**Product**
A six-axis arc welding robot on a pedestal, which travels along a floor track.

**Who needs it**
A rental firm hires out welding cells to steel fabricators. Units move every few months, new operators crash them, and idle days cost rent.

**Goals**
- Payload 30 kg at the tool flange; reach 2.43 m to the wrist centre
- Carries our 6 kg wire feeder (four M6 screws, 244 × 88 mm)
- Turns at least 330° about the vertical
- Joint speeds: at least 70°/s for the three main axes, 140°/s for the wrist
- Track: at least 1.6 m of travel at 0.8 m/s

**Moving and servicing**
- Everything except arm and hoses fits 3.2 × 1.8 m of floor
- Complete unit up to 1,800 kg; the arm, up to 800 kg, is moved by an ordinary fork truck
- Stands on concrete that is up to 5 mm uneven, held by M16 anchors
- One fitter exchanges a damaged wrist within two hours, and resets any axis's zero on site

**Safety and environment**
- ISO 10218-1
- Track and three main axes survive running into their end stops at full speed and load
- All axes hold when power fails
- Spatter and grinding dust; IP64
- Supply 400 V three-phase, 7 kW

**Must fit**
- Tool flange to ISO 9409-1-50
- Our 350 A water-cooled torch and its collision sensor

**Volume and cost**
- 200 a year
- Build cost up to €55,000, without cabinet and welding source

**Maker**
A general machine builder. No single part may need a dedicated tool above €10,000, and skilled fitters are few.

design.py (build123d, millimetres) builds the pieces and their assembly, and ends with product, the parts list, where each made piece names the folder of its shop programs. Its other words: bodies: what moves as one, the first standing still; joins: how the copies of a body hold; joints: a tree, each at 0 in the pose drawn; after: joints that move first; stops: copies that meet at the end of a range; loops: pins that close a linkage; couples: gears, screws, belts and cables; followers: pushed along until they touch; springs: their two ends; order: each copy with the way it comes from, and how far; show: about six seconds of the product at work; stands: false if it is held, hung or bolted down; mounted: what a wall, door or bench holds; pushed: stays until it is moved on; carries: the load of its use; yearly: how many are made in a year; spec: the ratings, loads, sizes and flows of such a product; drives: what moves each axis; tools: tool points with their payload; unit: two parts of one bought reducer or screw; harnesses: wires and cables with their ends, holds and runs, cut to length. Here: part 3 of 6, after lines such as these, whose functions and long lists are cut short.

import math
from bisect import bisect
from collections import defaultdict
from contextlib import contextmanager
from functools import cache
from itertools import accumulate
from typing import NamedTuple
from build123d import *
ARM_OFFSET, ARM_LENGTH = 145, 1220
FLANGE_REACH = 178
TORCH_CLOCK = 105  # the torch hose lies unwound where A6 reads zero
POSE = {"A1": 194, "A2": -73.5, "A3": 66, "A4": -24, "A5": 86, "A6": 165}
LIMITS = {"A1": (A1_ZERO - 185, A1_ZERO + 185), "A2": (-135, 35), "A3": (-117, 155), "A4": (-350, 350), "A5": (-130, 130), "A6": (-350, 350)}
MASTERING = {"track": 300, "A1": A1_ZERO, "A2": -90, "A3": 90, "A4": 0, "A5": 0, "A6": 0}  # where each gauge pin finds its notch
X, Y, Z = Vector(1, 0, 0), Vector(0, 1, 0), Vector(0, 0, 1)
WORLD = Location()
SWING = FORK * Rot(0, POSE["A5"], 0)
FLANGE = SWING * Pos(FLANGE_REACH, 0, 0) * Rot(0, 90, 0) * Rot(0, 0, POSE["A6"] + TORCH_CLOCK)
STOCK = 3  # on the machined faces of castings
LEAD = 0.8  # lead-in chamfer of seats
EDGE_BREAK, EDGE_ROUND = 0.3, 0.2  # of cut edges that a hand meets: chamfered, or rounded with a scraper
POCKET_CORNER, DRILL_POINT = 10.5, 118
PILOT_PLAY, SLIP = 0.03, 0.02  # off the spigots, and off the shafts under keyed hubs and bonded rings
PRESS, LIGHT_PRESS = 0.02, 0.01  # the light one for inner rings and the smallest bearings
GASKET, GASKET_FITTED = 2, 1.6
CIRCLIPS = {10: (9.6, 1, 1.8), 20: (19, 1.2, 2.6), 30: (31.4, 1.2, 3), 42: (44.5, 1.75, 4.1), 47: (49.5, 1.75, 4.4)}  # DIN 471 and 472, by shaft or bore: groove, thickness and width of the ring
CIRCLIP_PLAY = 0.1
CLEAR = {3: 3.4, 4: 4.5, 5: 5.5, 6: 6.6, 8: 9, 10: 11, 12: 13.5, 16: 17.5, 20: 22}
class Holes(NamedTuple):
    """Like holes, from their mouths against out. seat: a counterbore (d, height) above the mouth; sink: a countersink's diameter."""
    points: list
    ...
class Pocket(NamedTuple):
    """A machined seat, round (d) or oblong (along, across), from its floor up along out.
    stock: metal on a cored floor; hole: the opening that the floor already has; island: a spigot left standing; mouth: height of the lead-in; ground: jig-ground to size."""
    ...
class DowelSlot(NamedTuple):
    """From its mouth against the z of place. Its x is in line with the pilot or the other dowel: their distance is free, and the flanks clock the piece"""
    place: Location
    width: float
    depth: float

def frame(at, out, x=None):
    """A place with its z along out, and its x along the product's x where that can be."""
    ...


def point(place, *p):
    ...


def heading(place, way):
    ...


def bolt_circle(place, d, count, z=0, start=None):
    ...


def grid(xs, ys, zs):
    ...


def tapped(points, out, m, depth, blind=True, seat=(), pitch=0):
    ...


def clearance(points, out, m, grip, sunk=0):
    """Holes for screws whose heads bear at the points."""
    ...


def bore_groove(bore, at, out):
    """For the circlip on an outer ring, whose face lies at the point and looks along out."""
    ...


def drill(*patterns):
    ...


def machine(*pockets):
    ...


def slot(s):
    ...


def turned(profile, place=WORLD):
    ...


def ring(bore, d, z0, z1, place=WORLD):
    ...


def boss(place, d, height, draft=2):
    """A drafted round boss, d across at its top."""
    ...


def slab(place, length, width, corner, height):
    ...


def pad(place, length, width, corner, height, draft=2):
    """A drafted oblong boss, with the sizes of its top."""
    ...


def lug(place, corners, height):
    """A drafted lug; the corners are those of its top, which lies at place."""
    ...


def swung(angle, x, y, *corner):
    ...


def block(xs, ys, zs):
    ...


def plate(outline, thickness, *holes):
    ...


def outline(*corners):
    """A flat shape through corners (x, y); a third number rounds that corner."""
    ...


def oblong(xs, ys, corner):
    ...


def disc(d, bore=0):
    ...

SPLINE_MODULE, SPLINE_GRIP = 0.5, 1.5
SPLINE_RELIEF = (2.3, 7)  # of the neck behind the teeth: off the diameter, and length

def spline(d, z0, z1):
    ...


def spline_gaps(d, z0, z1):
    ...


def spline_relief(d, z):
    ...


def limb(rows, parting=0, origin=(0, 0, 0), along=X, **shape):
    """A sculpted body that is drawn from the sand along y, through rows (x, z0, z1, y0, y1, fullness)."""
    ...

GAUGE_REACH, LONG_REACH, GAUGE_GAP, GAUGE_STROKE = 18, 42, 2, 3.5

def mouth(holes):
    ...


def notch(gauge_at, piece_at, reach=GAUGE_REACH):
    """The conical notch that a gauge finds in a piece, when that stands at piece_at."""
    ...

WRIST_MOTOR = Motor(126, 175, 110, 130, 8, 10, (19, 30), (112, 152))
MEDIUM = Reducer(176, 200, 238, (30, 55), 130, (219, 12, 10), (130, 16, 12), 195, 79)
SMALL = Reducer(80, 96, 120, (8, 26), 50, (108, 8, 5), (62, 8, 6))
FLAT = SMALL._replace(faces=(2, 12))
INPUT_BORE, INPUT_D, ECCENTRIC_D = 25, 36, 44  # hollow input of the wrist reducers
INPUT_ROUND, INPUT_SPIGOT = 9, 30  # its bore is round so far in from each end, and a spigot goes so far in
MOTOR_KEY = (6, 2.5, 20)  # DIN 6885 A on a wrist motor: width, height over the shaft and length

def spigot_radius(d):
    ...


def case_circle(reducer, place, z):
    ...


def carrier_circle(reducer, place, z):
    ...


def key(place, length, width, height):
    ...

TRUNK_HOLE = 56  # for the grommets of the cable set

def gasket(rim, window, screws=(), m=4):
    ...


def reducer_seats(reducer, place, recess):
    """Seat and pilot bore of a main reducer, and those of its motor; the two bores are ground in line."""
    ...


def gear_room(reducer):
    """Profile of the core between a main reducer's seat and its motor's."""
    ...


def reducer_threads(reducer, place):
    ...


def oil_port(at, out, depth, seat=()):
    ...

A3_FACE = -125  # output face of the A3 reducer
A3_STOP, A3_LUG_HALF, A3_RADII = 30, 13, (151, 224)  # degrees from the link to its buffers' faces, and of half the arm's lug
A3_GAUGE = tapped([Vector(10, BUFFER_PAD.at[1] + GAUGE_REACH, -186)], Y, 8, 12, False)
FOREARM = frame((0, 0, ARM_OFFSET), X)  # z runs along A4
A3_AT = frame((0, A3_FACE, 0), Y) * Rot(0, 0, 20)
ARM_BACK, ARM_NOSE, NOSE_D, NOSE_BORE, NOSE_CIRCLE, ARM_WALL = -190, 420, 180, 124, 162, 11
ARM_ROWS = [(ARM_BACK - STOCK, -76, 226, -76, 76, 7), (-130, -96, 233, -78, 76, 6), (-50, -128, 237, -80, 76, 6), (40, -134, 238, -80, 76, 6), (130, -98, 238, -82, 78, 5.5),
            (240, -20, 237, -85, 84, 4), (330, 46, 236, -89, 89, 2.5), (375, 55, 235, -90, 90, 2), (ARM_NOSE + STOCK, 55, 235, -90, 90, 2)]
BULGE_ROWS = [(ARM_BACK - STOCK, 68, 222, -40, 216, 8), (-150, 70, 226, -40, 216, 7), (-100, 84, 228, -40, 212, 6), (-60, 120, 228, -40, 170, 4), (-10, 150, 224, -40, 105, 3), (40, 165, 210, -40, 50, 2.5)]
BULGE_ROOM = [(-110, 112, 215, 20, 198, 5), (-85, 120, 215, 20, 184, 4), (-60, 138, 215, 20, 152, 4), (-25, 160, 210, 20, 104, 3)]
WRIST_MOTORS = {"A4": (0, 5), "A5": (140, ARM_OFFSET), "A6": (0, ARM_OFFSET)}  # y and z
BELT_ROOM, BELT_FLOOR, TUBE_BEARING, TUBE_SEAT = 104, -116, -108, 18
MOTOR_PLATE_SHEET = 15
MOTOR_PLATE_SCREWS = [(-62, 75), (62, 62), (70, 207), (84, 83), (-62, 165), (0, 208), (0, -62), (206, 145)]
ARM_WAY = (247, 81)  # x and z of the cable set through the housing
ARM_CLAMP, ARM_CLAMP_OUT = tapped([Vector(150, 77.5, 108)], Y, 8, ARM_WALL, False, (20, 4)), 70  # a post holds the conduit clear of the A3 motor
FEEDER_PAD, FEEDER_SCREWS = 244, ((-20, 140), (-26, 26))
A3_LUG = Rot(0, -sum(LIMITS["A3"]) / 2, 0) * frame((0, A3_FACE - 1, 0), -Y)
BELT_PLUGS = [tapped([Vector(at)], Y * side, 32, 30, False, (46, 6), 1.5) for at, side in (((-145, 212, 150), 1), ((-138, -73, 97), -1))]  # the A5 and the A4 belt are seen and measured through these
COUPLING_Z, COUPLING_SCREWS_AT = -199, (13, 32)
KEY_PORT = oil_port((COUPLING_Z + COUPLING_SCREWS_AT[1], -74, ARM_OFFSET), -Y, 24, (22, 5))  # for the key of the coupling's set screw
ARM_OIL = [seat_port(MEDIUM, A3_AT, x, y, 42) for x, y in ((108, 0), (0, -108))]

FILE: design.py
BELT_TAKE_UP = 2.5  # each way, of the two belt motors in their bores
MOTOR_PLATE_PINS = Holes([Vector(ARM_BACK, y, z) for y, z in ((-64, 20), (140, 209))], -X, 6, 7, "reamed", True)
ARM_SEATS = [*reducer_seats(MEDIUM, A3_AT, 48), Pocket((ARM_BACK, 70, 75), -X, (330, 320), STOCK), Pocket((ARM_NOSE, 0, ARM_OFFSET), X, NOSE_D + 20, STOCK, hole=NOSE_BORE - 12),
             Pocket((ARM_NOSE - 10, 0, ARM_OFFSET), X, NOSE_BORE, 10, hole=NOSE_BORE - 12, mouth=10, ground=True), Pocket((TUBE_BEARING + 12, 0, ARM_OFFSET), -X, 47 - PRESS, TUBE_SEAT, hole=34, mouth=TUBE_SEAT), Pocket((10, -74, -178), Y, (70, 70), 75),
             *[Pocket((ARM_WAY[0], side * y, ARM_WAY[1]), Y * side, d, 90 - y) for side in (1, -1) for y, d in ((82, 68), (58, TRUNK_HOLE))]]
TUBE_GROOVE, TUBE_MOUTH = bore_groove(47, (TUBE_BEARING, 0, ARM_OFFSET), -X), TUBE_BEARING + 12 - TUBE_SEAT
KEY_ROOM = Pocket((TUBE_MOUTH, 0, ARM_OFFSET), -X, BELT_ROOM - 6, TUBE_MOUTH - BELT_FLOOR, hole=34)  # for the key of the A4 pulley's set screw
ARM_VENTS = Holes(bolt_circle(FOREARM, 76, 6, BELT_FLOOR, 90)[:4], -X, 8.5, TUBE_BEARING + 14 - BELT_FLOOR)  # of the belt room; the fixture's bolts pass through them
ARM_HOLES = [*reducer_threads(MEDIUM, A3_AT), tapped(bolt_circle(FOREARM, NOSE_CIRCLE, 8, ARM_NOSE), X, 8, 20), tapped([Vector(ARM_BACK, y, z) for y, z in MOTOR_PLATE_SCREWS], -X, 6, 15),
             tapped(grid(*FEEDER_SCREWS, (FEEDER_PAD,)), Z, 8, 22, False, (26, 8)), A3_GAUGE, *BELT_PLUGS, KEY_PORT, *ARM_OIL, ARM_CLAMP]


@cache
def arm_skin():
    with BuildPart() as arm:
        add(limb(ARM_ROWS, draft=2.5))
        add(limb(BULGE_ROWS))  # over the A5 belt
        add(turned([(0, 8), (138, 8, 3), (141, 75), (142, -A3_FACE), (112, 160), (0, 160)], A3_AT))  # barrel of the A3 reducer
        add(boss(A3_AT * frame((0, 0, MEDIUM.motor + STOCK + 21), -Z), 258, 21), mode=Mode.SUBTRACT)
        add(lug(A3_LUG, [swung(side * A3_LUG_HALF, r, 0, 4) for side in (-1, 1) for r in (131, A3_RADII[1])[::-side]], 66))  # stop lug of A3
        add(pad(frame((10, 0, -160), -Y), 36, 86, 16, 86, 1.2))  # tab of the gauge cartridge
        for x in FEEDER_SCREWS[0]:
            for side in (1, -1):
                add(pad(frame((x, 0, FEEDER_PAD - 10), Y * side), 34, 24, 5, 44))
    return arm.part


def belt_room():
    with BuildSketch() as room:
        for name in ("A4", "A5"):
            SlotArc(Edge.make_line(WRIST_MOTORS[name], WRIST_MOTORS["A6"]), BELT_ROOM)
    return room.sketch


@cache
def arm_core():
    with BuildPart() as core:
        add(limb(ARM_ROWS, wall=ARM_WALL, draft=2.5))
        add(limb(BULGE_ROOM))
        add(block((TUBE_BEARING + 14, ARM_NOSE - 30), (-100, 220), (-100, 300)), mode=Mode.INTERSECT)
        add(block((-200, 72), (-100, 100), (-110, 85)), mode=Mode.SUBTRACT)
        add(pad(frame((-132, 0, -20), -Z), 62, 104, 12, 50))
        add(turned([(0, 0), (130, 0), (130, 184), (138, 184), (138, 230), (0, 230)], A3_AT), mode=Mode.SUBTRACT)
        add(ring(0, NOSE_BORE - 2 * STOCK, ARM_NOSE - 50, ARM_NOSE + 10, FOREARM))
        add(ring(0, 40, BELT_FLOOR - 5, TUBE_BEARING + 30, FOREARM))
        with BuildSketch(Plane.YZ.offset(ARM_BACK - 10)):
            add(belt_room())
        extrude(amount=BELT_FLOOR - ARM_BACK + 10)
    return core.solids().sort_by(SortBy.VOLUME)[-1]


def a3_core():
    with BuildPart() as core:
        add(turned([(0, 88), (120, 88, 10), (120, MEDIUM.motor - 34, 10), (0, MEDIUM.motor - 34)], A3_AT))  # oil room
        add(block((-130, -91), (-100, 100), (-130, 130)), mode=Mode.SUBTRACT)
        add(turned([(0, -45), (116, -45), (118, MEDIUM.faces[1] - STOCK), *gear_room(MEDIUM), (86, MEDIUM.motor + 35), (0, MEDIUM.motor + 35)], A3_AT))
    return core.part


def make_arm_housing():
    with BuildPart() as arm:
        add(arm_skin())
        add(arm_core(), mode=Mode.SUBTRACT)
        add(a3_core(), mode=Mode.SUBTRACT)
        machine(*ARM_SEATS, KEY_ROOM, TUBE_GROOVE)
        drill(*ARM_HOLES, MOTOR_PLATE_PINS, ARM_VENTS)
        for end in (0, -1):
            fillet(arm.faces().filter_by(Axis.X).sort_by(Axis.X)[end].outer_wire().edges(), EDGE_ROUND)
    return arm.part


MOTOR_PLATE_AT = Location(Plane.YZ.offset(ARM_BACK - MOTOR_PLATE_SHEET))
MOTOR_PLATE_BORES = [Pocket((y, z, MOTOR_PLATE_SHEET + 0.5), -Z, WRIST_MOTOR.pilot + 2 * BELT_TAKE_UP * (axis != "A6"), MOTOR_PLATE_SHEET + 0.5, hole=WRIST_MOTOR.pilot - 6, mouth=MOTOR_PLATE_SHEET + 0.5)
                     for axis, (y, z) in WRIST_MOTORS.items()]
PLATE_PIN, PLATE_CLOCK = (Vector(p.Y, p.Z, MOTOR_PLATE_SHEET) for p in MOTOR_PLATE_PINS.points)
MOTOR_PLATE_SLOT = DowelSlot(frame(PLATE_CLOCK, Z, PLATE_CLOCK - PLATE_PIN), MOTOR_PLATE_PINS.d, 8)
MOTOR_PLATE_HOLES = [clearance([Vector(y, z, 7) for y, z in MOTOR_PLATE_SCREWS], -Z, 6, MOTOR_PLATE_SHEET - 7, 7),
                     tapped(bolt_circle(Pos(*WRIST_MOTORS["A6"]), WRIST_MOTOR.circle, 4), -Z, 8, MOTOR_PLATE_SHEET, False), Holes([PLATE_PIN], Z, MOTOR_PLATE_PINS.d, MOTOR_PLATE_SLOT.depth, "reamed", True)]
# Each belt motor is screwed through slots to a nut plate, which a jack screw draws outward, along its x
NUT_PLATE, NUT_PLATE_BORE, NUT_PLATE_FLOOR = (108, 8), 88, 5
NUT_PLATES = [Pos(*WRIST_MOTORS[axis], NUT_PLATE_FLOOR) * Rot(0, 0, turn) for axis, turn in (("A4", -90), ("A5", 0))]
JACK_THREAD = tapped([Vector(NUT_PLATE[0] / 2, 28, NUT_PLATE[1] / 2)], X, 4, 23, False)
NUT_PLATE_THREADS = tapped(bolt_circle(WORLD, WRIST_MOTOR.circle, 4, NUT_PLATE[1]), Z, 8, NUT_PLATE[1], False)
NUT_PLATE_POCKETS = [Pocket(at.position, Z, (NUT_PLATE[0] + 2 * BELT_TAKE_UP, NUT_PLATE[0] + 0.4), MOTOR_PLATE_SHEET - NUT_PLATE_FLOOR, along=heading(at, X)) for at in NUT_PLATES]
MOTOR_SLOTS = [at * Pos(p.X, p.Y) for at in NUT_PLATES for p in NUT_PLATE_THREADS.points]
JACK_SCREWS = [clearance([point(at, *(JACK_THREAD.points[0] + X * edge))], heading(at, X), 4, edge - 2) for at, edge in zip(NUT_PLATES, (25, 21))]


def motor_plate_blank():
    rim = outline((-75, -74, 34), (75, -74, 34), (75, 70, 6), (215, 70, 34), (215, 222, 34), (-75, 222, 34))
    return plate(rim, MOTOR_PLATE_SHEET, Holes([Vector(*at, MOTOR_PLATE_SHEET) for at in WRIST_MOTORS.values()], Z, WRIST_MOTOR.pilot - 4, MOTOR_PLATE_SHEET))


def make_motor_plate():
    with BuildPart() as motor_plate:
        add(motor_plate_blank())
        machine(*MOTOR_PLATE_BORES, *NUT_PLATE_POCKETS)
        with BuildSketch(*map(Plane, MOTOR_SLOTS)):
            SlotCenterToCenter(2 * BELT_TAKE_UP, CLEAR[8])
        extrude(amount=-NUT_PLATE_FLOOR, mode=Mode.SUBTRACT)
        drill(*MOTOR_PLATE_HOLES, *JACK_SCREWS)
        slot(MOTOR_PLATE_SLOT)
    return motor_plate.part


def nut_plate_blank():
    half = NUT_PLATE[0] / 2
    return oblong((-half, half), (-half, half), POCKET_CORNER) - disc(NUT_PLATE_BORE)


def make_nut_plate():
    return plate(nut_plate_blank(), NUT_PLATE[1], NUT_PLATE_THREADS, JACK_THREAD)


# ---------------------------------------------------------------- arm extension and wrist housing (z along A4, from the elbow)

EXTENSION_END, EXTENSION_FLANGE, WRIST_CIRCLE, WRIST_SPIGOT = 812, 18, 146, 116
A4_FACE = 902  # output face of the A4 reducer
A4_AT = Pos(0, 0, A4_FACE) * Rot(180, 0, 0)
EXTENSION_OUTSIDE = [(73, ARM_NOSE + 40), (75, 620), (77, 660), (86, 765), (88, 790)]
EXTENSION_INSIDE = [(WRIST_SPIGOT / 2 - STOCK, EXTENSION_END - 28), (76, 760), (68, 660), (66, 620), (64, ARM_NOSE + 45), (52, ARM_NOSE + 22)]

EXTENSION_PROFILE = [(52, ARM_NOSE - 8), (spigot_radius(NOSE_BORE), ARM_NOSE - 8, LEAD), (spigot_radius(NOSE_BORE), ARM_NOSE), (89, ARM_NOSE, 1), (89, ARM_NOSE + EXTENSION_FLANGE), (73, ARM_NOSE + EXTENSION_FLANGE), *EXTENSION_OUTSIDE,
                     (88, EXTENSION_END), (WRIST_SPIGOT / 2, EXTENSION_END, LEAD), (WRIST_SPIGOT / 2, EXTENSION_END - 8), (WRIST_SPIGOT / 2 - STOCK, EXTENSION_END - 8), *EXTENSION_INSIDE]
WRIST_PIN = Holes(bolt_circle(WORLD, WRIST_CIRCLE, 1, EXTENSION_END, 22.5), Z, 6, 10, "reamed to the floor", True)  # clocks the wrist
EXTENSION_HOLES = [clearance(bolt_circle(WORLD, NOSE_CIRCLE, 8, ARM_NOSE + EXTENSION_FLANGE), Z, 8, EXTENSION_FLANGE), tapped(bolt_circle(WORLD, WRIST_CIRCLE, 8, EXTENSION_END, 0), Z, 8, 18), WRIST_PIN]
WRIST_HOUSING_PROFILE = [(SMALL.body / 2, EXTENSION_END - 6), (spigot_radius(WRIST_SPIGOT), EXTENSION_END - 6, LEAD), (spigot_radius(WRIST_SPIGOT), EXTENSION_END), (88, EXTENSION_END, 1), (88, 860),
                         (85, A4_FACE - 4, 2), (61, A4_FACE - 4, LEAD), (61, A4_FACE - SMALL.faces[1]), (SMALL.body / 2, A4_FACE - SMALL.faces[1], LEAD)]
INDEX_D, INDEX_END, INDEX_GRIP = 88, 78, 8  # the notched hub on the back of the A4 and A6 carriers
A4_GAUGE = tapped([point(Rot(0, 0, 67.5), INDEX_D / 2 + LONG_REACH, 0, 830)], heading(Rot(0, 0, 67.5), X), 8, 12, seat=(30, 8))
A4_GAUGE_WAY = Holes(A4_GAUGE.points, A4_GAUGE.out, 3.3, 39)
# The wrist's screws are captive under the fork, in counterbores deep enough to let them out of their threads
WRIST_GRIP = 55
WRIST_HOUSING_HOLES = [clearance(bolt_circle(WORLD, WRIST_CIRCLE, 8, EXTENSION_END + WRIST_GRIP, 0), Z, 8, WRIST_GRIP, A4_FACE - 4 - EXTENSION_END - WRIST_GRIP),
                       tapped(case_circle(SMALL, A4_AT, SMALL.faces[1]), Z, 5, 14), A4_GAUGE, A4_GAUGE_WAY]
WRIST_SLOT = DowelSlot(frame(WRIST_PIN.points[0], -Z, WRIST_PIN.points[0] - Z * EXTENSION_END), WRIST_PIN.d, 5)


def make_arm_extension():
    with BuildPart() as extension:
        add(turned(EXTENSION_PROFILE))
        drill(*EXTENSION_HOLES)
    return extension.part


def make_wrist_housing():
    with BuildPart() as housing:
        add(turned(WRIST_HOUSING_PROFILE))
        drill(*WRIST_HOUSING_HOLES)
        slot(WRIST_SLOT)
    return housing.part


# ---------------------------------------------------------------- wrist fork (about the wrist centre)

FORK_BACK, FORK_GAP = A4_FACE - ARM_LENGTH - 2, 134
FORK_ROWS = [(FORK_BACK - STOCK, -78, 78, -78, 78, 2), (-295, -77, 77, -80, 81, 3.2), (-260, -75, 75, -84, 84, 5), (-195, -73, 73, -88, 88, 6), (-110, -74, 74, -92, 112, 6), (-10, -78, 78, -92, 114, 6), (78, -78, 78, -92, 114, 6)]
GAP_CORNERS = [(-106, 0, 24), (-190, -100), (110, -100), (110, 100), (-190, 100)]  # x and z
A5_BUFFERS = [tapped([point(at, 37, 0, 0)], heading(at, Z * side), 6, 11) for side, limit in zip((-1, 1), LIMITS["A5"]) for at in [Pos(GAP_CORNERS[0][0], 0) * Rot(0, limit, 0)]]  # on the throat
A5_GAUGE = tapped([Vector(-53, 83, 0)], Y, 8, 16, False, (30, 24))  # under the cheek cover
FORK_INPUT = frame((FORK_BACK + 2, 0, 0), -X)
CHEEK_LOW, CHEEK_HIGH, CHEEK_RAMP = 77, 105, (-185, -105)  # the seat of the cheek cover
CASE_RIM, CASE_FLOOR, CASE_FLATS = -111, -76, 148.5  # the belt case, and its size over the flats that a vise grips
A5_AT = frame((0, CASE_FLOOR - FLAT.faces[1], 0), Y)
CASE_SCREWS = [(-303, 44), (-303, -44), (-165, 64), (-165, -64), (0, 68.5), (0, -68.5), (70, 0)]  # x and z
CHEEK_SCREWS = [(-280, CHEEK_LOW, 0), (-200, CHEEK_LOW, 44), (-200, CHEEK_LOW, -44), (-80, CHEEK_HIGH, 44), (-80, CHEEK_HIGH, -44), (46, CHEEK_HIGH, 0)]
TRUNNION_SEAT, TRUNNION_D = 90, 40
TRUNNION_AT = frame((0, TRUNNION_SEAT, 0), Y)
IDLER_SEAT = -72.5
IDLER_SCREWS = [grid((-166,), (IDLER_SEAT,), (-25.5, 25.5)), grid((-182, -162), (IDLER_SEAT,), (0,))]  # of the A5 and the A6 idler bar
WINDOW_X, WINDOW_FLOOR, WINDOW_SIZE, WINDOW_SEAL = -236, 58, (66, 70), (78, 82)  # to the set screws of the drive pulleys and the bearing bracket
BRACKET_X, BRACKET_THICK, BRACKET_STEM = -233, 10, 30  # it hangs from two lugs in the window
BRACKET_THREADS = tapped(grid((BRACKET_X + BRACKET_THICK / 2,), (WINDOW_FLOOR,), (-26, 26)), Y, 5, 12, False)
KEY_WAY, KEY_WAY_END = 9, -150  # a channel above and one below: A4 turns it to each of the wrist's screws, for a long 6 mm key
KEY_WAY_FLOOR = (WRIST_CIRCLE - KEY_WAY) / 2
FORK_BEARING, FORK_BEARING_SEAT = FORK_BACK + 6, 11
FORK_GROOVE = bore_groove(30, (FORK_BEARING, 0, 0), -X)
FORK_SEATS = [Pocket((FORK_BACK, 0, 0), -X, 180, STOCK), Pocket((FORK_BACK + 2, 0, 0), -X, SMALL.carrier, 2, mouth=2), Pocket((FORK_BEARING + 7, 0, 0), -X, 30 - PRESS, FORK_BEARING_SEAT, mouth=FORK_BEARING_SEAT),
              Pocket((-119, CASE_RIM, 0), -Y, (416, 176), STOCK), Pocket((0, CASE_FLOOR, 0), -Y, 124, STOCK), Pocket((0, -66, 0), -Y, FLAT.body, 10, mouth=10), Pocket((-176, IDLER_SEAT, 0), -Y, (60, 76), IDLER_SEAT - CASE_FLOOR + STOCK),
              Pocket((-15, CHEEK_HIGH, 0), Y, (200, 170), 2), Pocket((-251, CHEEK_LOW, 0), Y, (148, 170), 4),
              Pocket((0, TRUNNION_SEAT, 0), Y, 72, CHEEK_HIGH - TRUNNION_SEAT), Pocket((0, 66, 0), Y, TRUNNION_D, TRUNNION_SEAT - 66, mouth=TRUNNION_SEAT - 66), Pocket((WINDOW_X, WINDOW_FLOOR, 0), Y, WINDOW_SIZE, CHEEK_LOW - WINDOW_FLOOR),
              Pocket((WINDOW_X, CHEEK_LOW - GASKET_FITTED, 0), Y, WINDOW_SEAL, GASKET_FITTED)]
FORK_HOLES = [Holes([Vector(FORK_BEARING + 7, 0, 0)], -X, 25, 8), tapped(carrier_circle(SMALL, FORK_INPUT, 0), -X, 6, 19, False), tapped(case_circle(FLAT, A5_AT, FLAT.faces[1]), -Y, 5, 9, False),
              tapped([Vector(x, CASE_RIM, z) for x, z in CASE_SCREWS], -Y, 5, 12), *[tapped(points, -Y, 6, 13.5, False) for points in IDLER_SCREWS], A5_GAUGE, *A5_BUFFERS, BRACKET_THREADS,
              tapped(bolt_circle(TRUNNION_AT, 56, 4), Y, 5, 12), tapped([Vector(p) for p in CHEEK_SCREWS], Y, 4, 9)]


def case_outline(inset=0.0):
    """The belt case seen from its side, in x and z."""
    nose, back, half = 77 - inset, inset - 312, 68 - inset
    with BuildSketch() as case:
        with BuildLine():
            Polyline((0, nose), (-120, half + 3), (back, half), (back, -half), (-120, -half - 3), (0, -nose))
            ThreePointArc((0, -nose), (nose, 0), (0, nose))
        make_face()
        fillet(case.vertices().group_by(Axis.X)[0], 30 - inset)
        Rectangle(-2 * FORK_BACK, CASE_FLATS - 2 * min(inset, 1), mode=Mode.INTERSECT)
    return case.sketch


def case_wall(y0, y1, inset0, inset1):
    with BuildPart() as wall:
        for y, inset in ((y0, inset0), (y1, inset1)):
            with BuildSketch(Plane.XZ.offset(-y)):
                add(case_outline(inset))
        loft(ruled=True)
    return wall.part


@cache
def fork_skin():
    with BuildPart() as fork:
        add(limb(FORK_ROWS, end=(78, "z")))
        with BuildSketch():
            add(outline((-340, CHEEK_LOW + 2), (CHEEK_RAMP[0] + 7, CHEEK_LOW + 2), (CHEEK_RAMP[1] + 7, CHEEK_HIGH + 2), (100, CHEEK_HIGH + 2), (100, 140), (-340, 140)))
        extrude(amount=100, both=True, mode=Mode.SUBTRACT)
        add(case_wall(0, CASE_RIM - STOCK, -2.5, 0))
        with BuildSketch(Plane.XZ):
            add(outline(*GAP_CORNERS))
        extrude(amount=FORK_GAP / 2, both=True, mode=Mode.SUBTRACT)
    return fork.part


@cache
def fork_core():
    """The belt case and the room of the drive pulleys."""
    with BuildPart() as core:
        add(case_wall(CASE_FLOOR - STOCK, CASE_RIM - 45, 12.5, 14))
        add(slab(frame((-247, CASE_FLOOR - 10, 0), Y), 104, 104, 18, 146))
        add(slab(frame((-185, IDLER_SEAT + 13.5, 0), Y), 60, 90, 14, 118))
        for p in BRACKET_THREADS.points:
            add(slab(frame((p.X, p.Y - BRACKET_THREADS.depth, math.copysign(BRACKET_STEM / 2 + 23, p.Z)), Y), 20, 40, 4, 20), mode=Mode.SUBTRACT)
    return core.part


def make_wrist_fork():
    with BuildPart() as fork:
        add(fork_skin())
        add(fork_core(), mode=Mode.SUBTRACT)
        machine(*FORK_SEATS, FORK_GROOVE)
        add([block((FORK_BACK, KEY_WAY_END), (-KEY_WAY / 2, KEY_WAY / 2), zs) for zs in ((KEY_WAY_FLOOR, 90), (-90, -KEY_WAY_FLOOR))], mode=Mode.SUBTRACT)
        drill(*FORK_HOLES)
    return fork.part


BELT_COVER_FLANGE, BELT_COVER_DEPTH = 5, 28
BELT_COVER_BOSS, BELT_COVER_GRIP = (10, 8), 6  # each screw bears on a cast boss, which is spot-faced down to the grip
BELT_COVER_FACE = Pocket((-119, 0, 0), Y, (416, 176), 2)
BELT_COVER_HOLES = Holes([Vector(x, -BELT_COVER_GRIP, z) for x, z in CASE_SCREWS], -Y, CLEAR[5], BELT_COVER_GRIP, seat=(BELT_COVER_BOSS[0] + 1, BELT_COVER_BOSS[1] - BELT_COVER_GRIP))


def belt_cover_casting():
    with BuildPart() as cover:
        add(case_wall(2, -BELT_COVER_FLANGE, 0, 0.3))
        add(case_wall(-BELT_COVER_FLANGE, -BELT_COVER_DEPTH, 14, 20))
        add([boss(frame((x, -BELT_COVER_FLANGE, z), -Y), BELT_COVER_BOSS[0], BELT_COVER_BOSS[1] - BELT_COVER_FLANGE) for x, z in CASE_SCREWS])
        add(case_wall(2, 4.5 - BELT_COVER_DEPTH, 17, 24), mode=Mode.SUBTRACT)
    return cover.part


def make_belt_cover():
    with BuildPart() as cover:
        add(belt_cover_casting())
        machine(BELT_COVER_FACE)
        drill(BELT_COVER_HOLES)
    return cover.part


def make_gasket():
    return gasket(case_outline(), case_outline(14), CASE_SCREWS, 5)


def make_window_gasket():
    rim, window = (oblong(*[(inset - side / 2, side / 2 - inset) for side in size], POCKET_CORNER) for size, inset in ((WINDOW_SEAL, 0.3), (WINDOW_SIZE, 0)))
    return gasket(rim, window)


CHEEK_SHEET, CHEEK_BEND, CHEEK_HALF, CHEEK_BACK, CHEEK_CORNER = 3, 4, 58, -292, 36
CHEEK_COVER_HOLES = Holes([Vector(x, y + CHEEK_SHEET, z) for x, y, z in CHEEK_SCREWS], Y, 4.8, CHEEK_SHEET)  # ISO 273 coarse for M4, since two bends lie between them
CHEEK_CAP, CHEEK_CAP_SHEET = 80, 2  # a round cap on the A5 axis, and one over the drive pulleys
CHEEK_WINDOWS = Holes([Vector(x, y + CHEEK_SHEET, 0) for x, y in ((-232, CHEEK_LOW), (0, CHEEK_HIGH))], Y, 44, CHEEK_SHEET)
CHEEK_CAP_SCREWS = clearance(grid((0,), (-30, 30), (CHEEK_CAP_SHEET,)), Z, 4, CHEEK_CAP_SHEET)
CHEEK_CAP_THREADS = tapped([at + Z * p.Y for at in CHEEK_WINDOWS.points for p in CHEEK_CAP_SCREWS.points], Y, 4, CHEEK_SHEET, False)


def cheek_outline(nose=0.0):
    with BuildSketch() as cheek:
        add(outline((CHEEK_BACK, -CHEEK_HALF, CHEEK_CORNER), (nose, -CHEEK_HALF), (nose, CHEEK_HALF), (CHEEK_BACK, CHEEK_HALF, CHEEK_CORNER)))
        with Locations((nose, 0)):
            Circle(CHEEK_HALF)
    return cheek.sketch


def make_cheek_cover():
    low, high = CHEEK_RAMP
    shift = CHEEK_SHEET * math.tan(math.atan2(CHEEK_HIGH - CHEEK_LOW, high - low) / 2)
    inside, outside = CHEEK_BEND, CHEEK_BEND + CHEEK_SHEET
    with BuildPart() as cover:
        with BuildSketch():
            add(outline((-320, CHEEK_LOW), (low, CHEEK_LOW, outside), (high, CHEEK_HIGH, inside), (80, CHEEK_HIGH), (80, CHEEK_HIGH + CHEEK_SHEET),
                        (high - shift, CHEEK_HIGH + CHEEK_SHEET, outside), (low - shift, CHEEK_LOW + CHEEK_SHEET, inside), (-320, CHEEK_LOW + CHEEK_SHEET)))
        extrude(amount=80, both=True)
        with BuildSketch(Plane.XZ):
            add(cheek_outline())
        extrude(amount=150, both=True, mode=Mode.INTERSECT)
        edges = [edge for face in cover.faces() if abs(face.normal_at().Y) > 0.5 for edge in face.edges()]
        chamfer([edge for edge in edges if edges.count(edge) == 1], EDGE_BREAK)  # round the outline, on both sides
        drill(CHEEK_COVER_HOLES, CHEEK_WINDOWS, CHEEK_CAP_THREADS)
    return cover.part


def make_cheek_cap():
    return plate(disc(CHEEK_CAP), CHEEK_CAP_SHEET, CHEEK_CAP_SCREWS)


# ---------------------------------------------------------------- swing housing and tool flange

SWING_HALF, SWING_BARREL, SWING_NECK, FLANGE_THICK = 65, 134, 128, 24
A6_AT = frame((FLANGE_REACH - FLANGE_THICK, 0, 0), -X)
NECK_END = FLANGE_REACH - FLANGE_THICK - SMALL.faces[1]
SWING_SEAT = CASE_FLOOR - FLAT.faces[1] + FLAT.length  # where the A5 carrier bears
PINION_BEARING, CROSS_BEARING, SUPPORT_BEARING = 46, 32, 52
A6_GAUGE = tapped([point(Rot(-45, 0, 0), 93, 0, -INDEX_D / 2 - GAUGE_REACH)], heading(Rot(-45, 0, 0), -Z), 8, 14.5, False, (30, 8))
# The mitre gears run in an oil bath, closed by two lip seals, an end cap, and O-rings on the A5 carrier and on the A5 input pulley's spigot
PINION_SEAL, CROSS_SEAL, END_CAP, SWING_RING = (26, 42, 7), (10, 16, 4), (0, 24, 7), (42, 1.5)
SPIGOT_RING, SPIGOT_GROOVE = (22.5, 1.5), (22.6, 3, 2)  # the groove by its diameter, its distance from the shoulder and its width
PINION_SEAL_AT = PINION_BEARING + 16
PINION_BORE, CAP_TOP = PINION_SEAL_AT + PINION_SEAL[2] + 1 - PINION_BEARING, SUPPORT_BEARING - 1.5
PINION_GROOVE = bore_groove(42, (PINION_BEARING + 12, 0, 0), X)
SWING_OIL = [oil_port((0, 0, side * 64), Z * side, 11, (22, 3)) for side in (1, -1)]  # filler and drain
SWING_SEATS = [Pocket((NECK_END, 0, 0), X, 150, STOCK), Pocket((74, 0, 0), X, SMALL.body, NECK_END - 74, hole=66, mouth=NECK_END - 74),
               Pocket((PINION_BEARING, 0, 0), X, 42 - PRESS, PINION_BORE, mouth=PINION_BORE), Pocket((11, 0, 0), X, 39.5, PINION_BEARING - 11),
               Pocket((0, SWING_SEAT - 1.5, 0), -Y, 99, SWING_HALF + SWING_SEAT - 1.5), Pocket((0, SWING_SEAT, 0), -Y, FLAT.carrier, 1.5),
               Pocket((0, CROSS_BEARING - 4, 0), -Y, SWING_RING[0], CROSS_BEARING - 4 - SWING_SEAT), Pocket((0, SWING_SEAT + 1.2, 0), -Y, SWING_RING[0] + 3.2, 1.2),
               Pocket((0, SUPPORT_BEARING, 0), Y, 47 - PRESS, SWING_HALF - SUPPORT_BEARING, mouth=SWING_HALF - SUPPORT_BEARING), Pocket((0, CAP_TOP, 0), Y, 40, 1.5),
               Pocket((0, CROSS_BEARING + 7, 0), Y, END_CAP[1], CAP_TOP - CROSS_BEARING - 7, mouth=CAP_TOP - CROSS_BEARING - 7),
               Pocket((0, CROSS_BEARING, 0), Y, 22 - LIGHT_PRESS, 7, mouth=7)]  # the floor of this last seat takes the mitre gear's thrust
SWING_HOLES = [Holes([Vector(0, CROSS_BEARING, 0)], Y, 18, 5), tapped(case_circle(SMALL, A6_AT, SMALL.faces[1]), X, 5, 14), tapped(carrier_circle(FLAT, A5_AT, FLAT.length), -Y, 6, 14), A6_GAUGE, *SWING_OIL,
               notch(mouth(A5_GAUGE), Rot(0, MASTERING["A5"], 0))]


@cache
def swing_skin():
    with BuildPart() as swing:
        with BuildSketch():
            add(outline((0, -SWING_HALF), (SWING_BARREL / 2 - 2, -SWING_HALF, 6), (SWING_BARREL / 2, 0), (SWING_BARREL / 2 - 2, SWING_HALF, 6), (0, SWING_HALF)))
        revolve(axis=Axis.Y)
        add(turned([(0, 0), (SWING_NECK / 2 - 3, 0), (SWING_NECK / 2 - 3, 74), (SWING_NECK / 2, 82), (SWING_NECK / 2, NECK_END + STOCK), (0, NECK_END + STOCK)], frame((0, 0, 0), X)))
    return swing.part


def swing_core():
    """The gear chamber, with its ways to the neck and to the A5 reducer."""
    with BuildPart() as core:
        add(turned([(0, -18), (55, -18, 5), (55, 25, 5), (0, 25)], frame((0, 0, 0), Y)))
        add(block((PINION_BEARING - 6, 70), (-50, 50), (-70, 70)), mode=Mode.SUBTRACT)
        add(turned([(0, 0), (17, 0), (17, PINION_BEARING + PINION_BORE), (36, PINION_BEARING + PINION_BORE), (36, NECK_END + 10), (0, NECK_END + 10)], frame((0, 0, 0), X)))
        add(boss(frame((0, 0, 0), -Y), 34, SWING_HALF + 30, 1.5))
    return core.part


def make_swing_housing():
    with BuildPart() as swing:
        add(swing_skin())
        add(swing_core(), mode=Mode.SUBTRACT)
        machine(*SWING_SEATS, PINION_GROOVE)
        drill(*SWING_HOLES)
    return swing.part


# ISO 9409-1-50: seven M6 and a 6 H7 pin hole on a 50 circle, recess 31.5 H7, outside 63 h8
TOOL_STEP = (63, 6)  # diameter and height of the step that tools may centre on
TOOL_CIRCLE = bolt_circle(WORLD, 50, 8, start=180 - TORCH_CLOCK)
FLANGE_PROFILE = [(0, -FLANGE_THICK + 2), (20, -FLANGE_THICK + 2), (20, -FLANGE_THICK), (SMALL.carrier / 2, -FLANGE_THICK), (SMALL.carrier / 2, -FLANGE_THICK - 1.5, 0.5), (48, -FLANGE_THICK - 1.5, 0.5), (48, -TOOL_STEP[1], 1),
                  (spigot_radius(TOOL_STEP[0]), -TOOL_STEP[1]), (spigot_radius(TOOL_STEP[0]), 0, 0.5),
                  (15.75, 0, 0.5), (15.75, -6), (0, -6)]
FLANGE_CARRIER = frame((0, 0, -FLANGE_THICK), -Z) * Rot(0, 0, TORCH_CLOCK)  # clocked to pass between the tool threads
FLANGE_HOLES = [tapped(TOOL_CIRCLE[1:], Z, 6, 10), Holes(TOOL_CIRCLE[:1], Z, 6, 8, "reamed", True), tapped(carrier_circle(SMALL, FLANGE_CARRIER, 0), -Z, 6, 13)]
INDEX_PROFILE = [(20, SMALL.length), (SMALL.carrier / 2, SMALL.length), (SMALL.carrier / 2, SMALL.length - 1.5), (INDEX_D / 2, SMALL.length - 1.5, 0.5), (INDEX_D / 2, INDEX_END, 1), (20, INDEX_END)]
INDEX_SCREWS = clearance(carrier_circle(SMALL, WORLD, SMALL.length + INDEX_GRIP), Z, 6, INDEX_GRIP, INDEX_END - SMALL.length - INDEX_GRIP)
INDEX_NOTCHES = [notch(FOREARM * mouth(A4_GAUGE), Pos(ARM_LENGTH, 0, ARM_OFFSET) * Rot(MASTERING["A4"], 0, 0) * FORK_INPUT, LONG_REACH),
                 notch(SWING * mouth(A6_GAUGE), FLANGE * Rot(0, 0, MASTERING["A6"] - POSE["A6"]) * FLANGE_CARRIER)]


def make_index_hub():
    with BuildPart() as hub:
        add(turned(INDEX_PROFILE))
        drill(INDEX_SCREWS, *INDEX_NOTCHES)
    return hub.part


def make_tool_flange():
    with BuildPart() as flange:
        add(turned(FLANGE_PROFILE))
        drill(*FLANGE_HOLES)
    return flange.part


# ---------------------------------------------------------------- wrist drive: shafts, pulleys and belts


class Shaft(NamedTuple):
    """seats: the lengths that have its full size; keys: the middle and the length of each; spline: its length at the front end; circlip: where its groove starts."""
    d: float
    bore: float
    start: float
    end: float
    seats: tuple
    keys: tuple
    spline: float = 0
    circlip: float = 0


class Pulley(NamedTuple):
    """HTD 5M, with its teeth from z = 0 and a rim behind them."""
    teeth: int
    hub: list
    bore: list
    screw: float = 0  # height of the set screw
    groove: Pocket = None  # for the circlip of its bearing


FLAT_DEPTH, RELIEF = 1, 0.2  # between its seats a shaft is relieved, so that rings and hubs slide over it
SHAFT_KEY = (3, 1.5)  # DIN 6885 A 3 x 3: width, and height over the shaft; sunk by half, to spare the tubes' walls
BELT_PITCH, PITCH_LINE, GROOVE_D, GROOVE_DEPTH, TOOTH_FACE = 5, 0.57, 3.2, 2.1, 12  # HTD 5M
BELT_WIDTH, BELT_THICK = 9, 2
IDLER_TEETH, IDLER_RIM, IDLER_STUD = 24, (41, 1), (6, 12)
A4_PULLEY_Z, A5_PULLEY_Z = -134, -159
# A warm aluminium seat lets go of its ring, so each fixed bearing lies between a shoulder and a circlip
MIDDLE_BEARING = 3.5  # the middle shaft's lies so deep in the A4 pulley
MIDDLE_BEARING_Z = A4_PULLEY_Z + MIDDLE_BEARING
STEADY_Z, STEADY_LENGTH = {17: 390, 10: 350}, 15  # a bush at mid-span lifts the whirling speed of each inner shaft to over 4000 rpm
A5_DRIVE_X, A6_DRIVE_X, A5_DRIVEN_Y, A6_DRIVEN_Y = -273, -234, -106, -108
JOURNALS = {d: (z - 5, z + STEADY_LENGTH + 5) for d, z in STEADY_Z.items()}  # hardened; that of the middle shaft lies clear of the bush in its bore
# Each long shaft is fixed at the elbow only, and slides in the spline of a stub in the wrist. As the wrist goes on, the three engage one after the other
OUTER_END, MIDDLE_END, INNER_END, SPLINE_GAP = 772, 792, 808, 2
OUTER_SHAFT = Shaft(25, 19, MIDDLE_BEARING_Z + 8, OUTER_END, ((MIDDLE_BEARING_Z + 8, TUBE_BEARING + 14), (OUTER_END - 24, OUTER_END)), ((A4_PULLEY_Z + 19, 12),), 22)
MIDDLE_SHAFT = Shaft(17, 12, A5_PULLEY_Z + 7, MIDDLE_END, ((A5_PULLEY_Z + 7, MIDDLE_BEARING_Z + 9), JOURNALS[17], (MIDDLE_END - 20, MIDDLE_END)), ((A5_PULLEY_Z + 16, 12),), 18)
# The inner shaft has no rear bearing: the A6 motor carries that end, and the slender shaft takes up any offset
INNER_SHAFT = Shaft(10, 0, COUPLING_Z + 25, INNER_END, ((COUPLING_Z + 25, COUPLING_Z + 47), JOURNALS[10], (INNER_END - 16, INNER_END)), ((COUPLING_Z + 35, 16),), 14)
A4_SOCKET, A5_SOCKET, A6_SOCKET = ((shaft.d, shaft.end - shaft.spline + SPLINE_GAP, shaft.end + SPLINE_GAP) for shaft in (OUTER_SHAFT, MIDDLE_SHAFT, INNER_SHAFT))
NEEDLES, NEEDLES_Z, FORK_BEARING_Z, A4_SHOULDER = (17, 23, 12), 830, ARM_LENGTH + FORK_BEARING, A4_FACE - SMALL.length
A5_STUB_END, A6_HUB_END = ARM_LENGTH + A5_DRIVE_X - 7, ARM_LENGTH + A6_DRIVE_X
A4_STUB_FLAT = (INPUT_BORE, A4_SHOULDER + INPUT_ROUND - 1, A4_SHOULDER + INPUT_SPIGOT)
A4_STUB_PROFILE = [((OUTER_SHAFT.d - SPLINE_GRIP) / 2, A4_SOCKET[1], 3), (16, A4_SOCKET[1], 0.5), (16, A4_SHOULDER), ((INPUT_BORE + PRESS) / 2, A4_SHOULDER), ((INPUT_BORE + PRESS) / 2, A4_STUB_FLAT[2], 0.5),
                   (OUTER_SHAFT.bore / 2, A4_STUB_FLAT[2]), (OUTER_SHAFT.bore / 2, NEEDLES_Z + NEEDLES[2]), ((NEEDLES[1] - PRESS) / 2, NEEDLES_Z + NEEDLES[2]), ((NEEDLES[1] - PRESS) / 2, NEEDLES_Z),
                   ((OUTER_SHAFT.d - SPLINE_GRIP) / 2, NEEDLES_Z - 1)]
# The A5 stub is fixed in the fork's ball bearing, and floats in needles inside the A4 stub
A5_STUB_SEATS = [((MIDDLE_SHAFT.d + more) / 2, z) for more, ends in ((LIGHT_PRESS, (NEEDLES_Z - 2, NEEDLES_Z + 14)), (-2 * RELIEF, (NEEDLES_Z + 15, FORK_BEARING_Z - 2)),
                                                                   (LIGHT_PRESS, (FORK_BEARING_Z - 1, FORK_BEARING_Z + 7)), (-SLIP, (FORK_BEARING_Z + 8, A5_STUB_END - 1)), (-2 * RELIEF, (A5_STUB_END,))) for z in ends]
A5_STUB_INSIDE = [(MIDDLE_SHAFT.bore / 2, A5_STUB_END), (MIDDLE_SHAFT.bore / 2, NEEDLES_Z - 6), ((MIDDLE_SHAFT.d - SPLINE_GRIP) / 2, NEEDLES_Z - 6), ((MIDDLE_SHAFT.d - SPLINE_GRIP) / 2, A5_SOCKET[1], 2)]
A5_STUB_HEAD = [(11, A5_SOCKET[1], 0.5), (11, NEEDLES_Z - 2, 0.5)]
A5_STUB_KEY, A6_STUB_KEY = (A5_STUB_END - 9, 12), (A6_HUB_END - 12, 20)
# The A6 stub is fixed in the bearing inside the A5 pulley; beyond its own pulley a second bearing floats in the bracket, half a millimetre short of a shoulder that stops the stub going forward
A6_STUB_SPLINE, OUTBOARD_Z = (INNER_SHAFT.d, A6_SOCKET[2], A6_SOCKET[2] + 12), A6_HUB_END + 2
A6_STUB_PROFILE = [(0, A6_STUB_SPLINE[1]), ((INNER_SHAFT.d - SLIP) / 2, A6_STUB_SPLINE[1], 0.5), ((INNER_SHAFT.d - SLIP) / 2, A6_STUB_SPLINE[2] + 12), (5.5, A6_STUB_SPLINE[2] + 13), (5.5, A5_STUB_END + 1),
                   ((INNER_SHAFT.d + LIGHT_PRESS) / 2, A5_STUB_END + 1), ((INNER_SHAFT.d + LIGHT_PRESS) / 2, A5_STUB_END + 7), ((INNER_SHAFT.d - SLIP) / 2, A5_STUB_END + 8), ((INNER_SHAFT.d - SLIP) / 2, OUTBOARD_Z, 0.3),
                   ((8 + LIGHT_PRESS) / 2, OUTBOARD_Z), ((8 + LIGHT_PRESS) / 2, OUTBOARD_Z + 7, 0.5), (0, OUTBOARD_Z + 7)]
SLEEVE_SPLINE = (*A6_SOCKET[:2], A6_STUB_SPLINE[2])
SLEEVE_PROFILE = [((INNER_SHAFT.d - SPLINE_GRIP) / 2, SLEEVE_SPLINE[1], 2), (7, SLEEVE_SPLINE[1], 0.3), (7, SLEEVE_SPLINE[2], 0.3), ((INNER_SHAFT.d - SPLINE_GRIP) / 2, SLEEVE_SPLINE[2])]
BRACKET_AT, BRACKET_HEAD = frame((BRACKET_X, 0, 0), X), (66, 10)
BRACKET_SEAT = OUTBOARD_Z + 7.5 - ARM_LENGTH - BRACKET_X
BRACKET_BORE = Pocket((0, 0, BRACKET_SEAT), -Z, 22, BRACKET_SEAT, hole=14, mouth=BRACKET_SEAT)
BRACKET_SHOULDER = Pocket((0, 0, BRACKET_THICK + 0.5), -Z, 18, BRACKET_THICK + 0.5 - BRACKET_SEAT, hole=BRACKET_BORE.hole)  # clear of the inner ring
BRACKET_SCREWS = clearance([point(BRACKET_AT.inverse(), *p) + Y * BRACKET_HEAD[1] for p in BRACKET_THREADS.points], Y, 5, BRACKET_HEAD[1])
# Each mitre gear is backed by a shim, picked in steps of 0.05 to set its mounting distance: on the pinion shaft's shoulder, and on the cross shaft's circlip
MITRE_BACK, MITRE_SHIM = 32, (10, 16, 0.5)
CROSS_SHAFT = Shaft(10, 0, -CROSS_BEARING - 6, 24 - A6_DRIVEN_Y, ((-CROSS_BEARING - 6, 24 - A6_DRIVEN_Y),), ((23, 16), (12 - A6_DRIVEN_Y, 20)), circlip=MITRE_BACK + MITRE_SHIM[2] - CIRCLIP_PLAY)
CROSS_THREAD = tapped([Z * CROSS_SHAFT.start], -Z, 4, 11)
A4_PULLEY = Pulley(32, [(19, 14), (19, 23, 0.5), (16, 23), (16, 26)],
                   [(12.5, 26, 0.5), (12.5, MIDDLE_BEARING + 8), (13.5, MIDDLE_BEARING + 8), (13.5, MIDDLE_BEARING + 7), (15 - PRESS / 2, MIDDLE_BEARING + 7), (15 - PRESS / 2, 0, 0.5)], 18, bore_groove(30, (0, 0, MIDDLE_BEARING), -Z))
A5_PULLEY_NOSE = MIDDLE_BEARING_Z - A5_PULLEY_Z  # it passes through the circlip to the inner ring
A5_PULLEY = Pulley(48, [(16, 14), (16, 24, 0.5), (10, 24), (10, A5_PULLEY_NOSE)], [(8.5, A5_PULLEY_NOSE, 0.5), (8.5, 7), (9.5, 7), (9.5, 6), (11 - LIGHT_PRESS / 2, 6), (11 - LIGHT_PRESS / 2, 0, 0.5)], 19)
A6_PULLEY = Pulley(32, [(12.5, 14), (12.5, 24, 0.5)], [(5, 24), (5, 0)], 19)
A5_INPUT_PULLEY = Pulley(48, [(17, 14), (17, 18), ((INPUT_BORE + PRESS) / 2, 18), ((INPUT_BORE + PRESS) / 2, 18 + INPUT_SPIGOT, 0.5)], [(8, 18 + INPUT_SPIGOT, 0.5), (8, 6), (11 - LIGHT_PRESS / 2, 6), (11 - LIGHT_PRESS / 2, 0, 0.5)])


def motor_pulley(teeth, belt_from):
    length = belt_from + TOOTH_FACE + 2 - COUPLING_Z
    return Pulley(teeth, [(18, 14), (18, length, 0.5)], [(WRIST_MOTOR.shaft[0] / 2, length, 0.5), (WRIST_MOTOR.shaft[0] / 2, 0)], length - 13)


A4_MOTOR_PULLEY, A5_MOTOR_PULLEY = motor_pulley(32, A4_PULLEY_Z), motor_pulley(48, A5_PULLEY_Z)
COUPLING_PROFILE = [(WRIST_MOTOR.shaft[0] / 2, 0, 0.5), (18, 0, 0.5), (18, 39, 0.5), (10, 39), (10, 45, 0.5), (5, 45), (5, 24), (WRIST_MOTOR.shaft[0] / 2, 24)]
COUPLING_SCREWS = [tapped([out * 18 + Z * z], out, 5, depth, False) for out, z, depth in zip((Y, X), COUPLING_SCREWS_AT, (9.5, 14))]
COUPLING_KEYWAY, COUPLING_SLOT = (INNER_SHAFT.d, 24, 45), (9, 27)  # the motor's key lies in a slot through the wall: its middle and length
PINION_SHOULDER, PINION_SPLINE, PINION_KEY = MITRE_BACK + MITRE_SHIM[2], (INPUT_BORE, 104, 128), CROSS_SHAFT.keys[0]
PINION_CIRCLIP = PINION_BEARING - CIRCLIPS[20][1] - CIRCLIP_PLAY
PINION_SHAFT_PROFILE = [(0, 13), (5 - SLIP / 2, 13, 0.5), (5 - SLIP / 2, PINION_SHOULDER), (10 + LIGHT_PRESS / 2, PINION_SHOULDER, 0.5), (10 + LIGHT_PRESS / 2, PINION_BEARING + 12), (13, PINION_BEARING + 12), (13, 76), (11, 82),
                        (11, PINION_SPLINE[1]), ((INPUT_BORE - SLIP) / 2, PINION_SPLINE[1]), ((INPUT_BORE - SLIP) / 2, PINION_SPLINE[2], LEAD), (0, PINION_SPLINE[2])]
TRUNNION_SHOULDER = SUPPORT_BEARING + 12.5 - TRUNNION_SEAT  # the support bearing floats on its pin, half a millimetre short of this
TRUNNION_PROFILE = [(0, SUPPORT_BEARING - TRUNNION_SEAT), (12.5 - SLIP / 2, SUPPORT_BEARING - TRUNNION_SEAT, LEAD), (12.5 - SLIP / 2, TRUNNION_SHOULDER), (16, TRUNNION_SHOULDER), (16, -23),
                    ((TRUNNION_D - PILOT_PLAY) / 2, -23, LEAD), ((TRUNNION_D - PILOT_PLAY) / 2, 0), (35, 0, 0.5), (35, 8, 0.5), (0, 8)]
TRUNNION_HOLES = clearance(bolt_circle(WORLD, 56, 4, 8), Z, 5, 8)


def pulley_radius(teeth):
    return teeth * BELT_PITCH / (2 * math.pi) - PITCH_LINE


def pulley_profile(pulley):
    r = pulley_radius(pulley.teeth)
    return [(r, 0, 1.2), (r, TOOTH_FACE), (r + 2.5, TOOTH_FACE), (r + 2.5, TOOTH_FACE + 2), *pulley.hub, *pulley.bore]


def pulley_screw(pulley):
    return tapped([Vector(pulley.hub[0][0], 0, pulley.screw)], X, 5, pulley.hub[0][0] - pulley.bore[0][0] + 1, False)


def flat(d, z0, z1):
    return block((d / 2 - FLAT_DEPTH, d), (-d, d), (z0, z1))


def keyway_sizes(bore):
    """Its width, and its floor's distance from the axis."""
    width, over = MOTOR_KEY[:2] if bore == WRIST_MOTOR.shaft[0] else SHAFT_KEY
    return width, bore / 2 + over + 0.1


def keyway(bore, z0, z1):
    width, floor = keyway_sizes(bore)
    return block((0, floor), (-width / 2, width / 2), (z0, z1))


def key_floor(d, z):
    return frame((d / 2 + SHAFT_KEY[1] - SHAFT_KEY[0], 0, z), X)


def make_key(length):
    return key(WORLD, length, SHAFT_KEY[0], SHAFT_KEY[0])


def keyseat(d, z, length):
    return key_floor(d, z) * make_key(length)


def circlip_groove(d, z):
    groove, thickness, _ = CIRCLIPS[d]
    return ring(groove, d + 1, z, z + thickness + CIRCLIP_PLAY)


def tooth_grooves(teeth):
    with BuildSketch() as grooves:
        with PolarLocations(pulley_radius(teeth) - GROOVE_DEPTH + GROOVE_D / 2 + 1, teeth):
            SlotCenterToCenter(2, GROOVE_D)
    return grooves.sketch


def toothed(pulley):
    with BuildPart() as wheel:
        add(turned(pulley_profile(pulley)))
        extrude(tooth_grooves(pulley.teeth), TOOTH_FACE, mode=Mode.SUBTRACT)
        if pulley.groove:
            machine(pulley.groove)
        if pulley.screw:
            add(keyway(2 * pulley.bore[0][0], 0, pulley.hub[-1][1]), mode=Mode.SUBTRACT)
            drill(pulley_screw(pulley))
        else:
            shoulder, (groove, away, width) = pulley.hub[2][1], SPIGOT_GROOVE
            add([flat(INPUT_BORE, shoulder + INPUT_ROUND - 1, shoulder + INPUT_SPIGOT), ring(groove, INPUT_D, shoulder + away, shoulder + away + width)], mode=Mode.SUBTRACT)
    return wheel.part


def make_a4_pulley():
    return toothed(A4_PULLEY)


def make_a5_pulley():
    return toothed(A5_PULLEY)


def make_a6_pulley():
    return toothed(A6_PULLEY)


def make_a5_input_pulley():
    return toothed(A5_INPUT_PULLEY)


def make_a4_motor_pulley():
    return toothed(A4_MOTOR_PULLEY)


def make_a5_motor_pulley():
    return toothed(A5_MOTOR_PULLEY)


def shaft_outside(shaft):
    low, high = shaft.d / 2 - RELIEF, (shaft.d - SLIP) / 2
    return [corner for z0, z1 in shaft.seats for corner in ((low, z0), (high, z0 + 1), (high, z1 - 1), (low, z1))]


def ground_shaft(shaft):
    with BuildPart() as part:
        add(turned([(shaft.bore / 2, shaft.start), *shaft_outside(shaft), (shaft.bore / 2, shaft.end)]))
        for seat in shaft.keys:
            add(keyseat(shaft.d, *seat), mode=Mode.SUBTRACT)
        if shaft.spline:
            add(spline_relief(shaft.d, shaft.end - shaft.spline - SPLINE_RELIEF[1]), mode=Mode.SUBTRACT)
            add(spline_gaps(shaft.d, shaft.end - shaft.spline, shaft.end), mode=Mode.SUBTRACT)
        if shaft.circlip:
            add(circlip_groove(shaft.d, shaft.circlip), mode=Mode.SUBTRACT)
    return part.part


def make_outer_shaft():
    return ground_shaft(OUTER_SHAFT)


def make_middle_shaft():
    return ground_shaft(MIDDLE_SHAFT)

def make_inner_shaft():
    return ground_shaft(INNER_SHAFT)


def make_cross_shaft():
    with BuildPart() as shaft:
        add(ground_shaft(CROSS_SHAFT))
        drill(CROSS_THREAD)
    return shaft.part


def make_a4_stub():
    with BuildPart() as stub:
        add(turned(A4_STUB_PROFILE))
        add([spline(*A4_SOCKET), flat(*A4_STUB_FLAT)], mode=Mode.SUBTRACT)
    return stub.part


def make_a5_stub():
    with BuildPart() as stub:
        add(turned(A5_STUB_HEAD + A5_STUB_SEATS + A5_STUB_INSIDE))
        add([spline(*A5_SOCKET), keyseat(MIDDLE_SHAFT.d, *A5_STUB_KEY)], mode=Mode.SUBTRACT)
    return stub.part


def make_a6_stub():
    with BuildPart() as stub:
        add(turned(A6_STUB_PROFILE))
        add(spline_relief(INNER_SHAFT.d, A6_STUB_SPLINE[2]), mode=Mode.SUBTRACT)
        add([spline_gaps(*A6_STUB_SPLINE), keyseat(INNER_SHAFT.d, *A6_STUB_KEY)], mode=Mode.SUBTRACT)
    return stub.part


def make_spline_sleeve():
    with BuildPart() as sleeve:
        add(turned(SLEEVE_PROFILE))
        add(spline(*SLEEVE_SPLINE), mode=Mode.SUBTRACT)
    return sleeve.part


def make_needle_bearing():
    bore, d, width = NEEDLES
    return turned([(bore / 2 + 0.03, 0, 0.3), (d / 2, 0, 0.5), (d / 2, width, 0.5), (bore / 2 + 0.03, width, 0.3)])  # ISO 3245 drawn cup


def bracket_outline(under=WINDOW_FLOOR):
    stem, head, top = BRACKET_STEM / 2, BRACKET_HEAD[0] / 2, WINDOW_FLOOR + BRACKET_HEAD[1]
    side = [(stem, -stem - 2, 8), (stem, under), (head, under), (head, top, 2)]
    return outline(*side, *[(-x, *rest) for x, *rest in reversed(side)])


def make_bearing_bracket():
    with BuildPart() as bracket:
        extrude(bracket_outline(), BRACKET_THICK, dir=Z)
        machine(BRACKET_BORE, BRACKET_SHOULDER)
        drill(BRACKET_SCREWS)
    return bracket.part


def make_steady_bush(d):
    return turned([(d / 2 + 0.06, 0, 0.3), ((d + PRESS) / 2 + 1, 0, 0.3), ((d + PRESS) / 2 + 1, STEADY_LENGTH, 0.3), (d / 2 + 0.06, STEADY_LENGTH, 0.3)])  # ISO 3547


def make_coupling():
    with BuildPart() as coupling:
        add(turned(COUPLING_PROFILE))
        add([keyway(*COUPLING_KEYWAY), key(frame(Z * COUPLING_SLOT[0], X), COUPLING_SLOT[1], MOTOR_KEY[0], 20)], mode=Mode.SUBTRACT)
        drill(*COUPLING_SCREWS)
    return coupling.part


def make_pinion_shaft():
    with BuildPart() as shaft:
        add(turned(PINION_SHAFT_PROFILE))
        add([spline_gaps(*PINION_SPLINE), keyseat(CROSS_SHAFT.d, *PINION_KEY), circlip_groove(20, PINION_CIRCLIP)], mode=Mode.SUBTRACT)
    return shaft.part


def make_trunnion():
    with BuildPart() as trunnion:
        add(turned(TRUNNION_PROFILE))
        drill(TRUNNION_HOLES)
    return trunnion.part


def corner_drive(teeth, drive_x, belt_y):
    """A wrist belt: its middle on the drive pulley, its plane along the cheek, its strands' height and its idlers' axis."""
    x, bend = drive_x - TOOTH_FACE / 2, pulley_radius(IDLER_TEETH) + BELT_THICK / 2
    return x, belt_y, pulley_radius(teeth) + BELT_THICK / 2, Vector(x + bend, belt_y + bend)


CORNER_DRIVES = [corner_drive(48, A5_DRIVE_X, A5_DRIVEN_Y + TOOTH_FACE / 2), corner_drive(32, A6_DRIVE_X, A6_DRIVEN_Y - TOOTH_FACE / 2)]
IDLER_HALVES, IDLER_BAR_END, IDLER_WAIST = (31.5, 19), -150, (-251, -180)  # the waist of the A5 bar passes the A6 belt and its idlers
# One bar lies on the other, each on a shim of 1 to 3 mm, picked in tenths to tension its belt: the idlers move along the short strands, and stay in the drive pulley's plane
IDLER_BAR, IDLER_SHIM, IDLER_SHIM_FROM = 12, 2, -194
IDLER_BARS = [(IDLER_SEAT - k * (IDLER_SHIM + IDLER_BAR), IDLER_SEAT - k * (IDLER_SHIM + IDLER_BAR) + IDLER_BAR) for k in (1, 2)]
IDLER_THREADS = [[tapped([drive[3] + Z * (side * half)], Z * side, IDLER_STUD[0], IDLER_STUD[1] + 2) for side in (1, -1)] for drive, half in zip(CORNER_DRIVES, IDLER_HALVES)]
IDLER_HOLES = [clearance([Vector(p.X, top, p.Z) for p in points], -Y, 6, IDLER_BAR) for points, (top, _) in zip((IDLER_SCREWS[0] + IDLER_SCREWS[1], IDLER_SCREWS[1]), IDLER_BARS)]


def idler_bar(which):
    half, (wide, narrow) = IDLER_HALVES[which], IDLER_HALVES
    with BuildPart() as bar:
        add(block((CORNER_DRIVES[which][3].X - 9, IDLER_BAR_END), IDLER_BARS[which], (-half, half)))
        for zs in ((-wide, -narrow), (narrow, wide)):
            add(block(IDLER_WAIST, IDLER_BARS[0], zs), mode=Mode.SUBTRACT)
        drill(IDLER_HOLES[which], *IDLER_THREADS[which])
    return bar.part


def idler_shim(which):
    half = IDLER_HALVES[which]
    return plate(oblong((IDLER_SHIM_FROM, IDLER_BAR_END), (-half, half), 2), IDLER_SHIM, clearance([Vector(p.X, p.Z, IDLER_SHIM) for p in IDLER_HOLES[which].points], Z, 6, IDLER_SHIM))


def make_a5_idler_shim():
    return idler_shim(0)


def make_a6_idler_shim():
    return idler_shim(1)


def make_a5_idler_bar():
    return idler_bar(0)


def make_a6_idler_bar():
    return idler_bar(1)
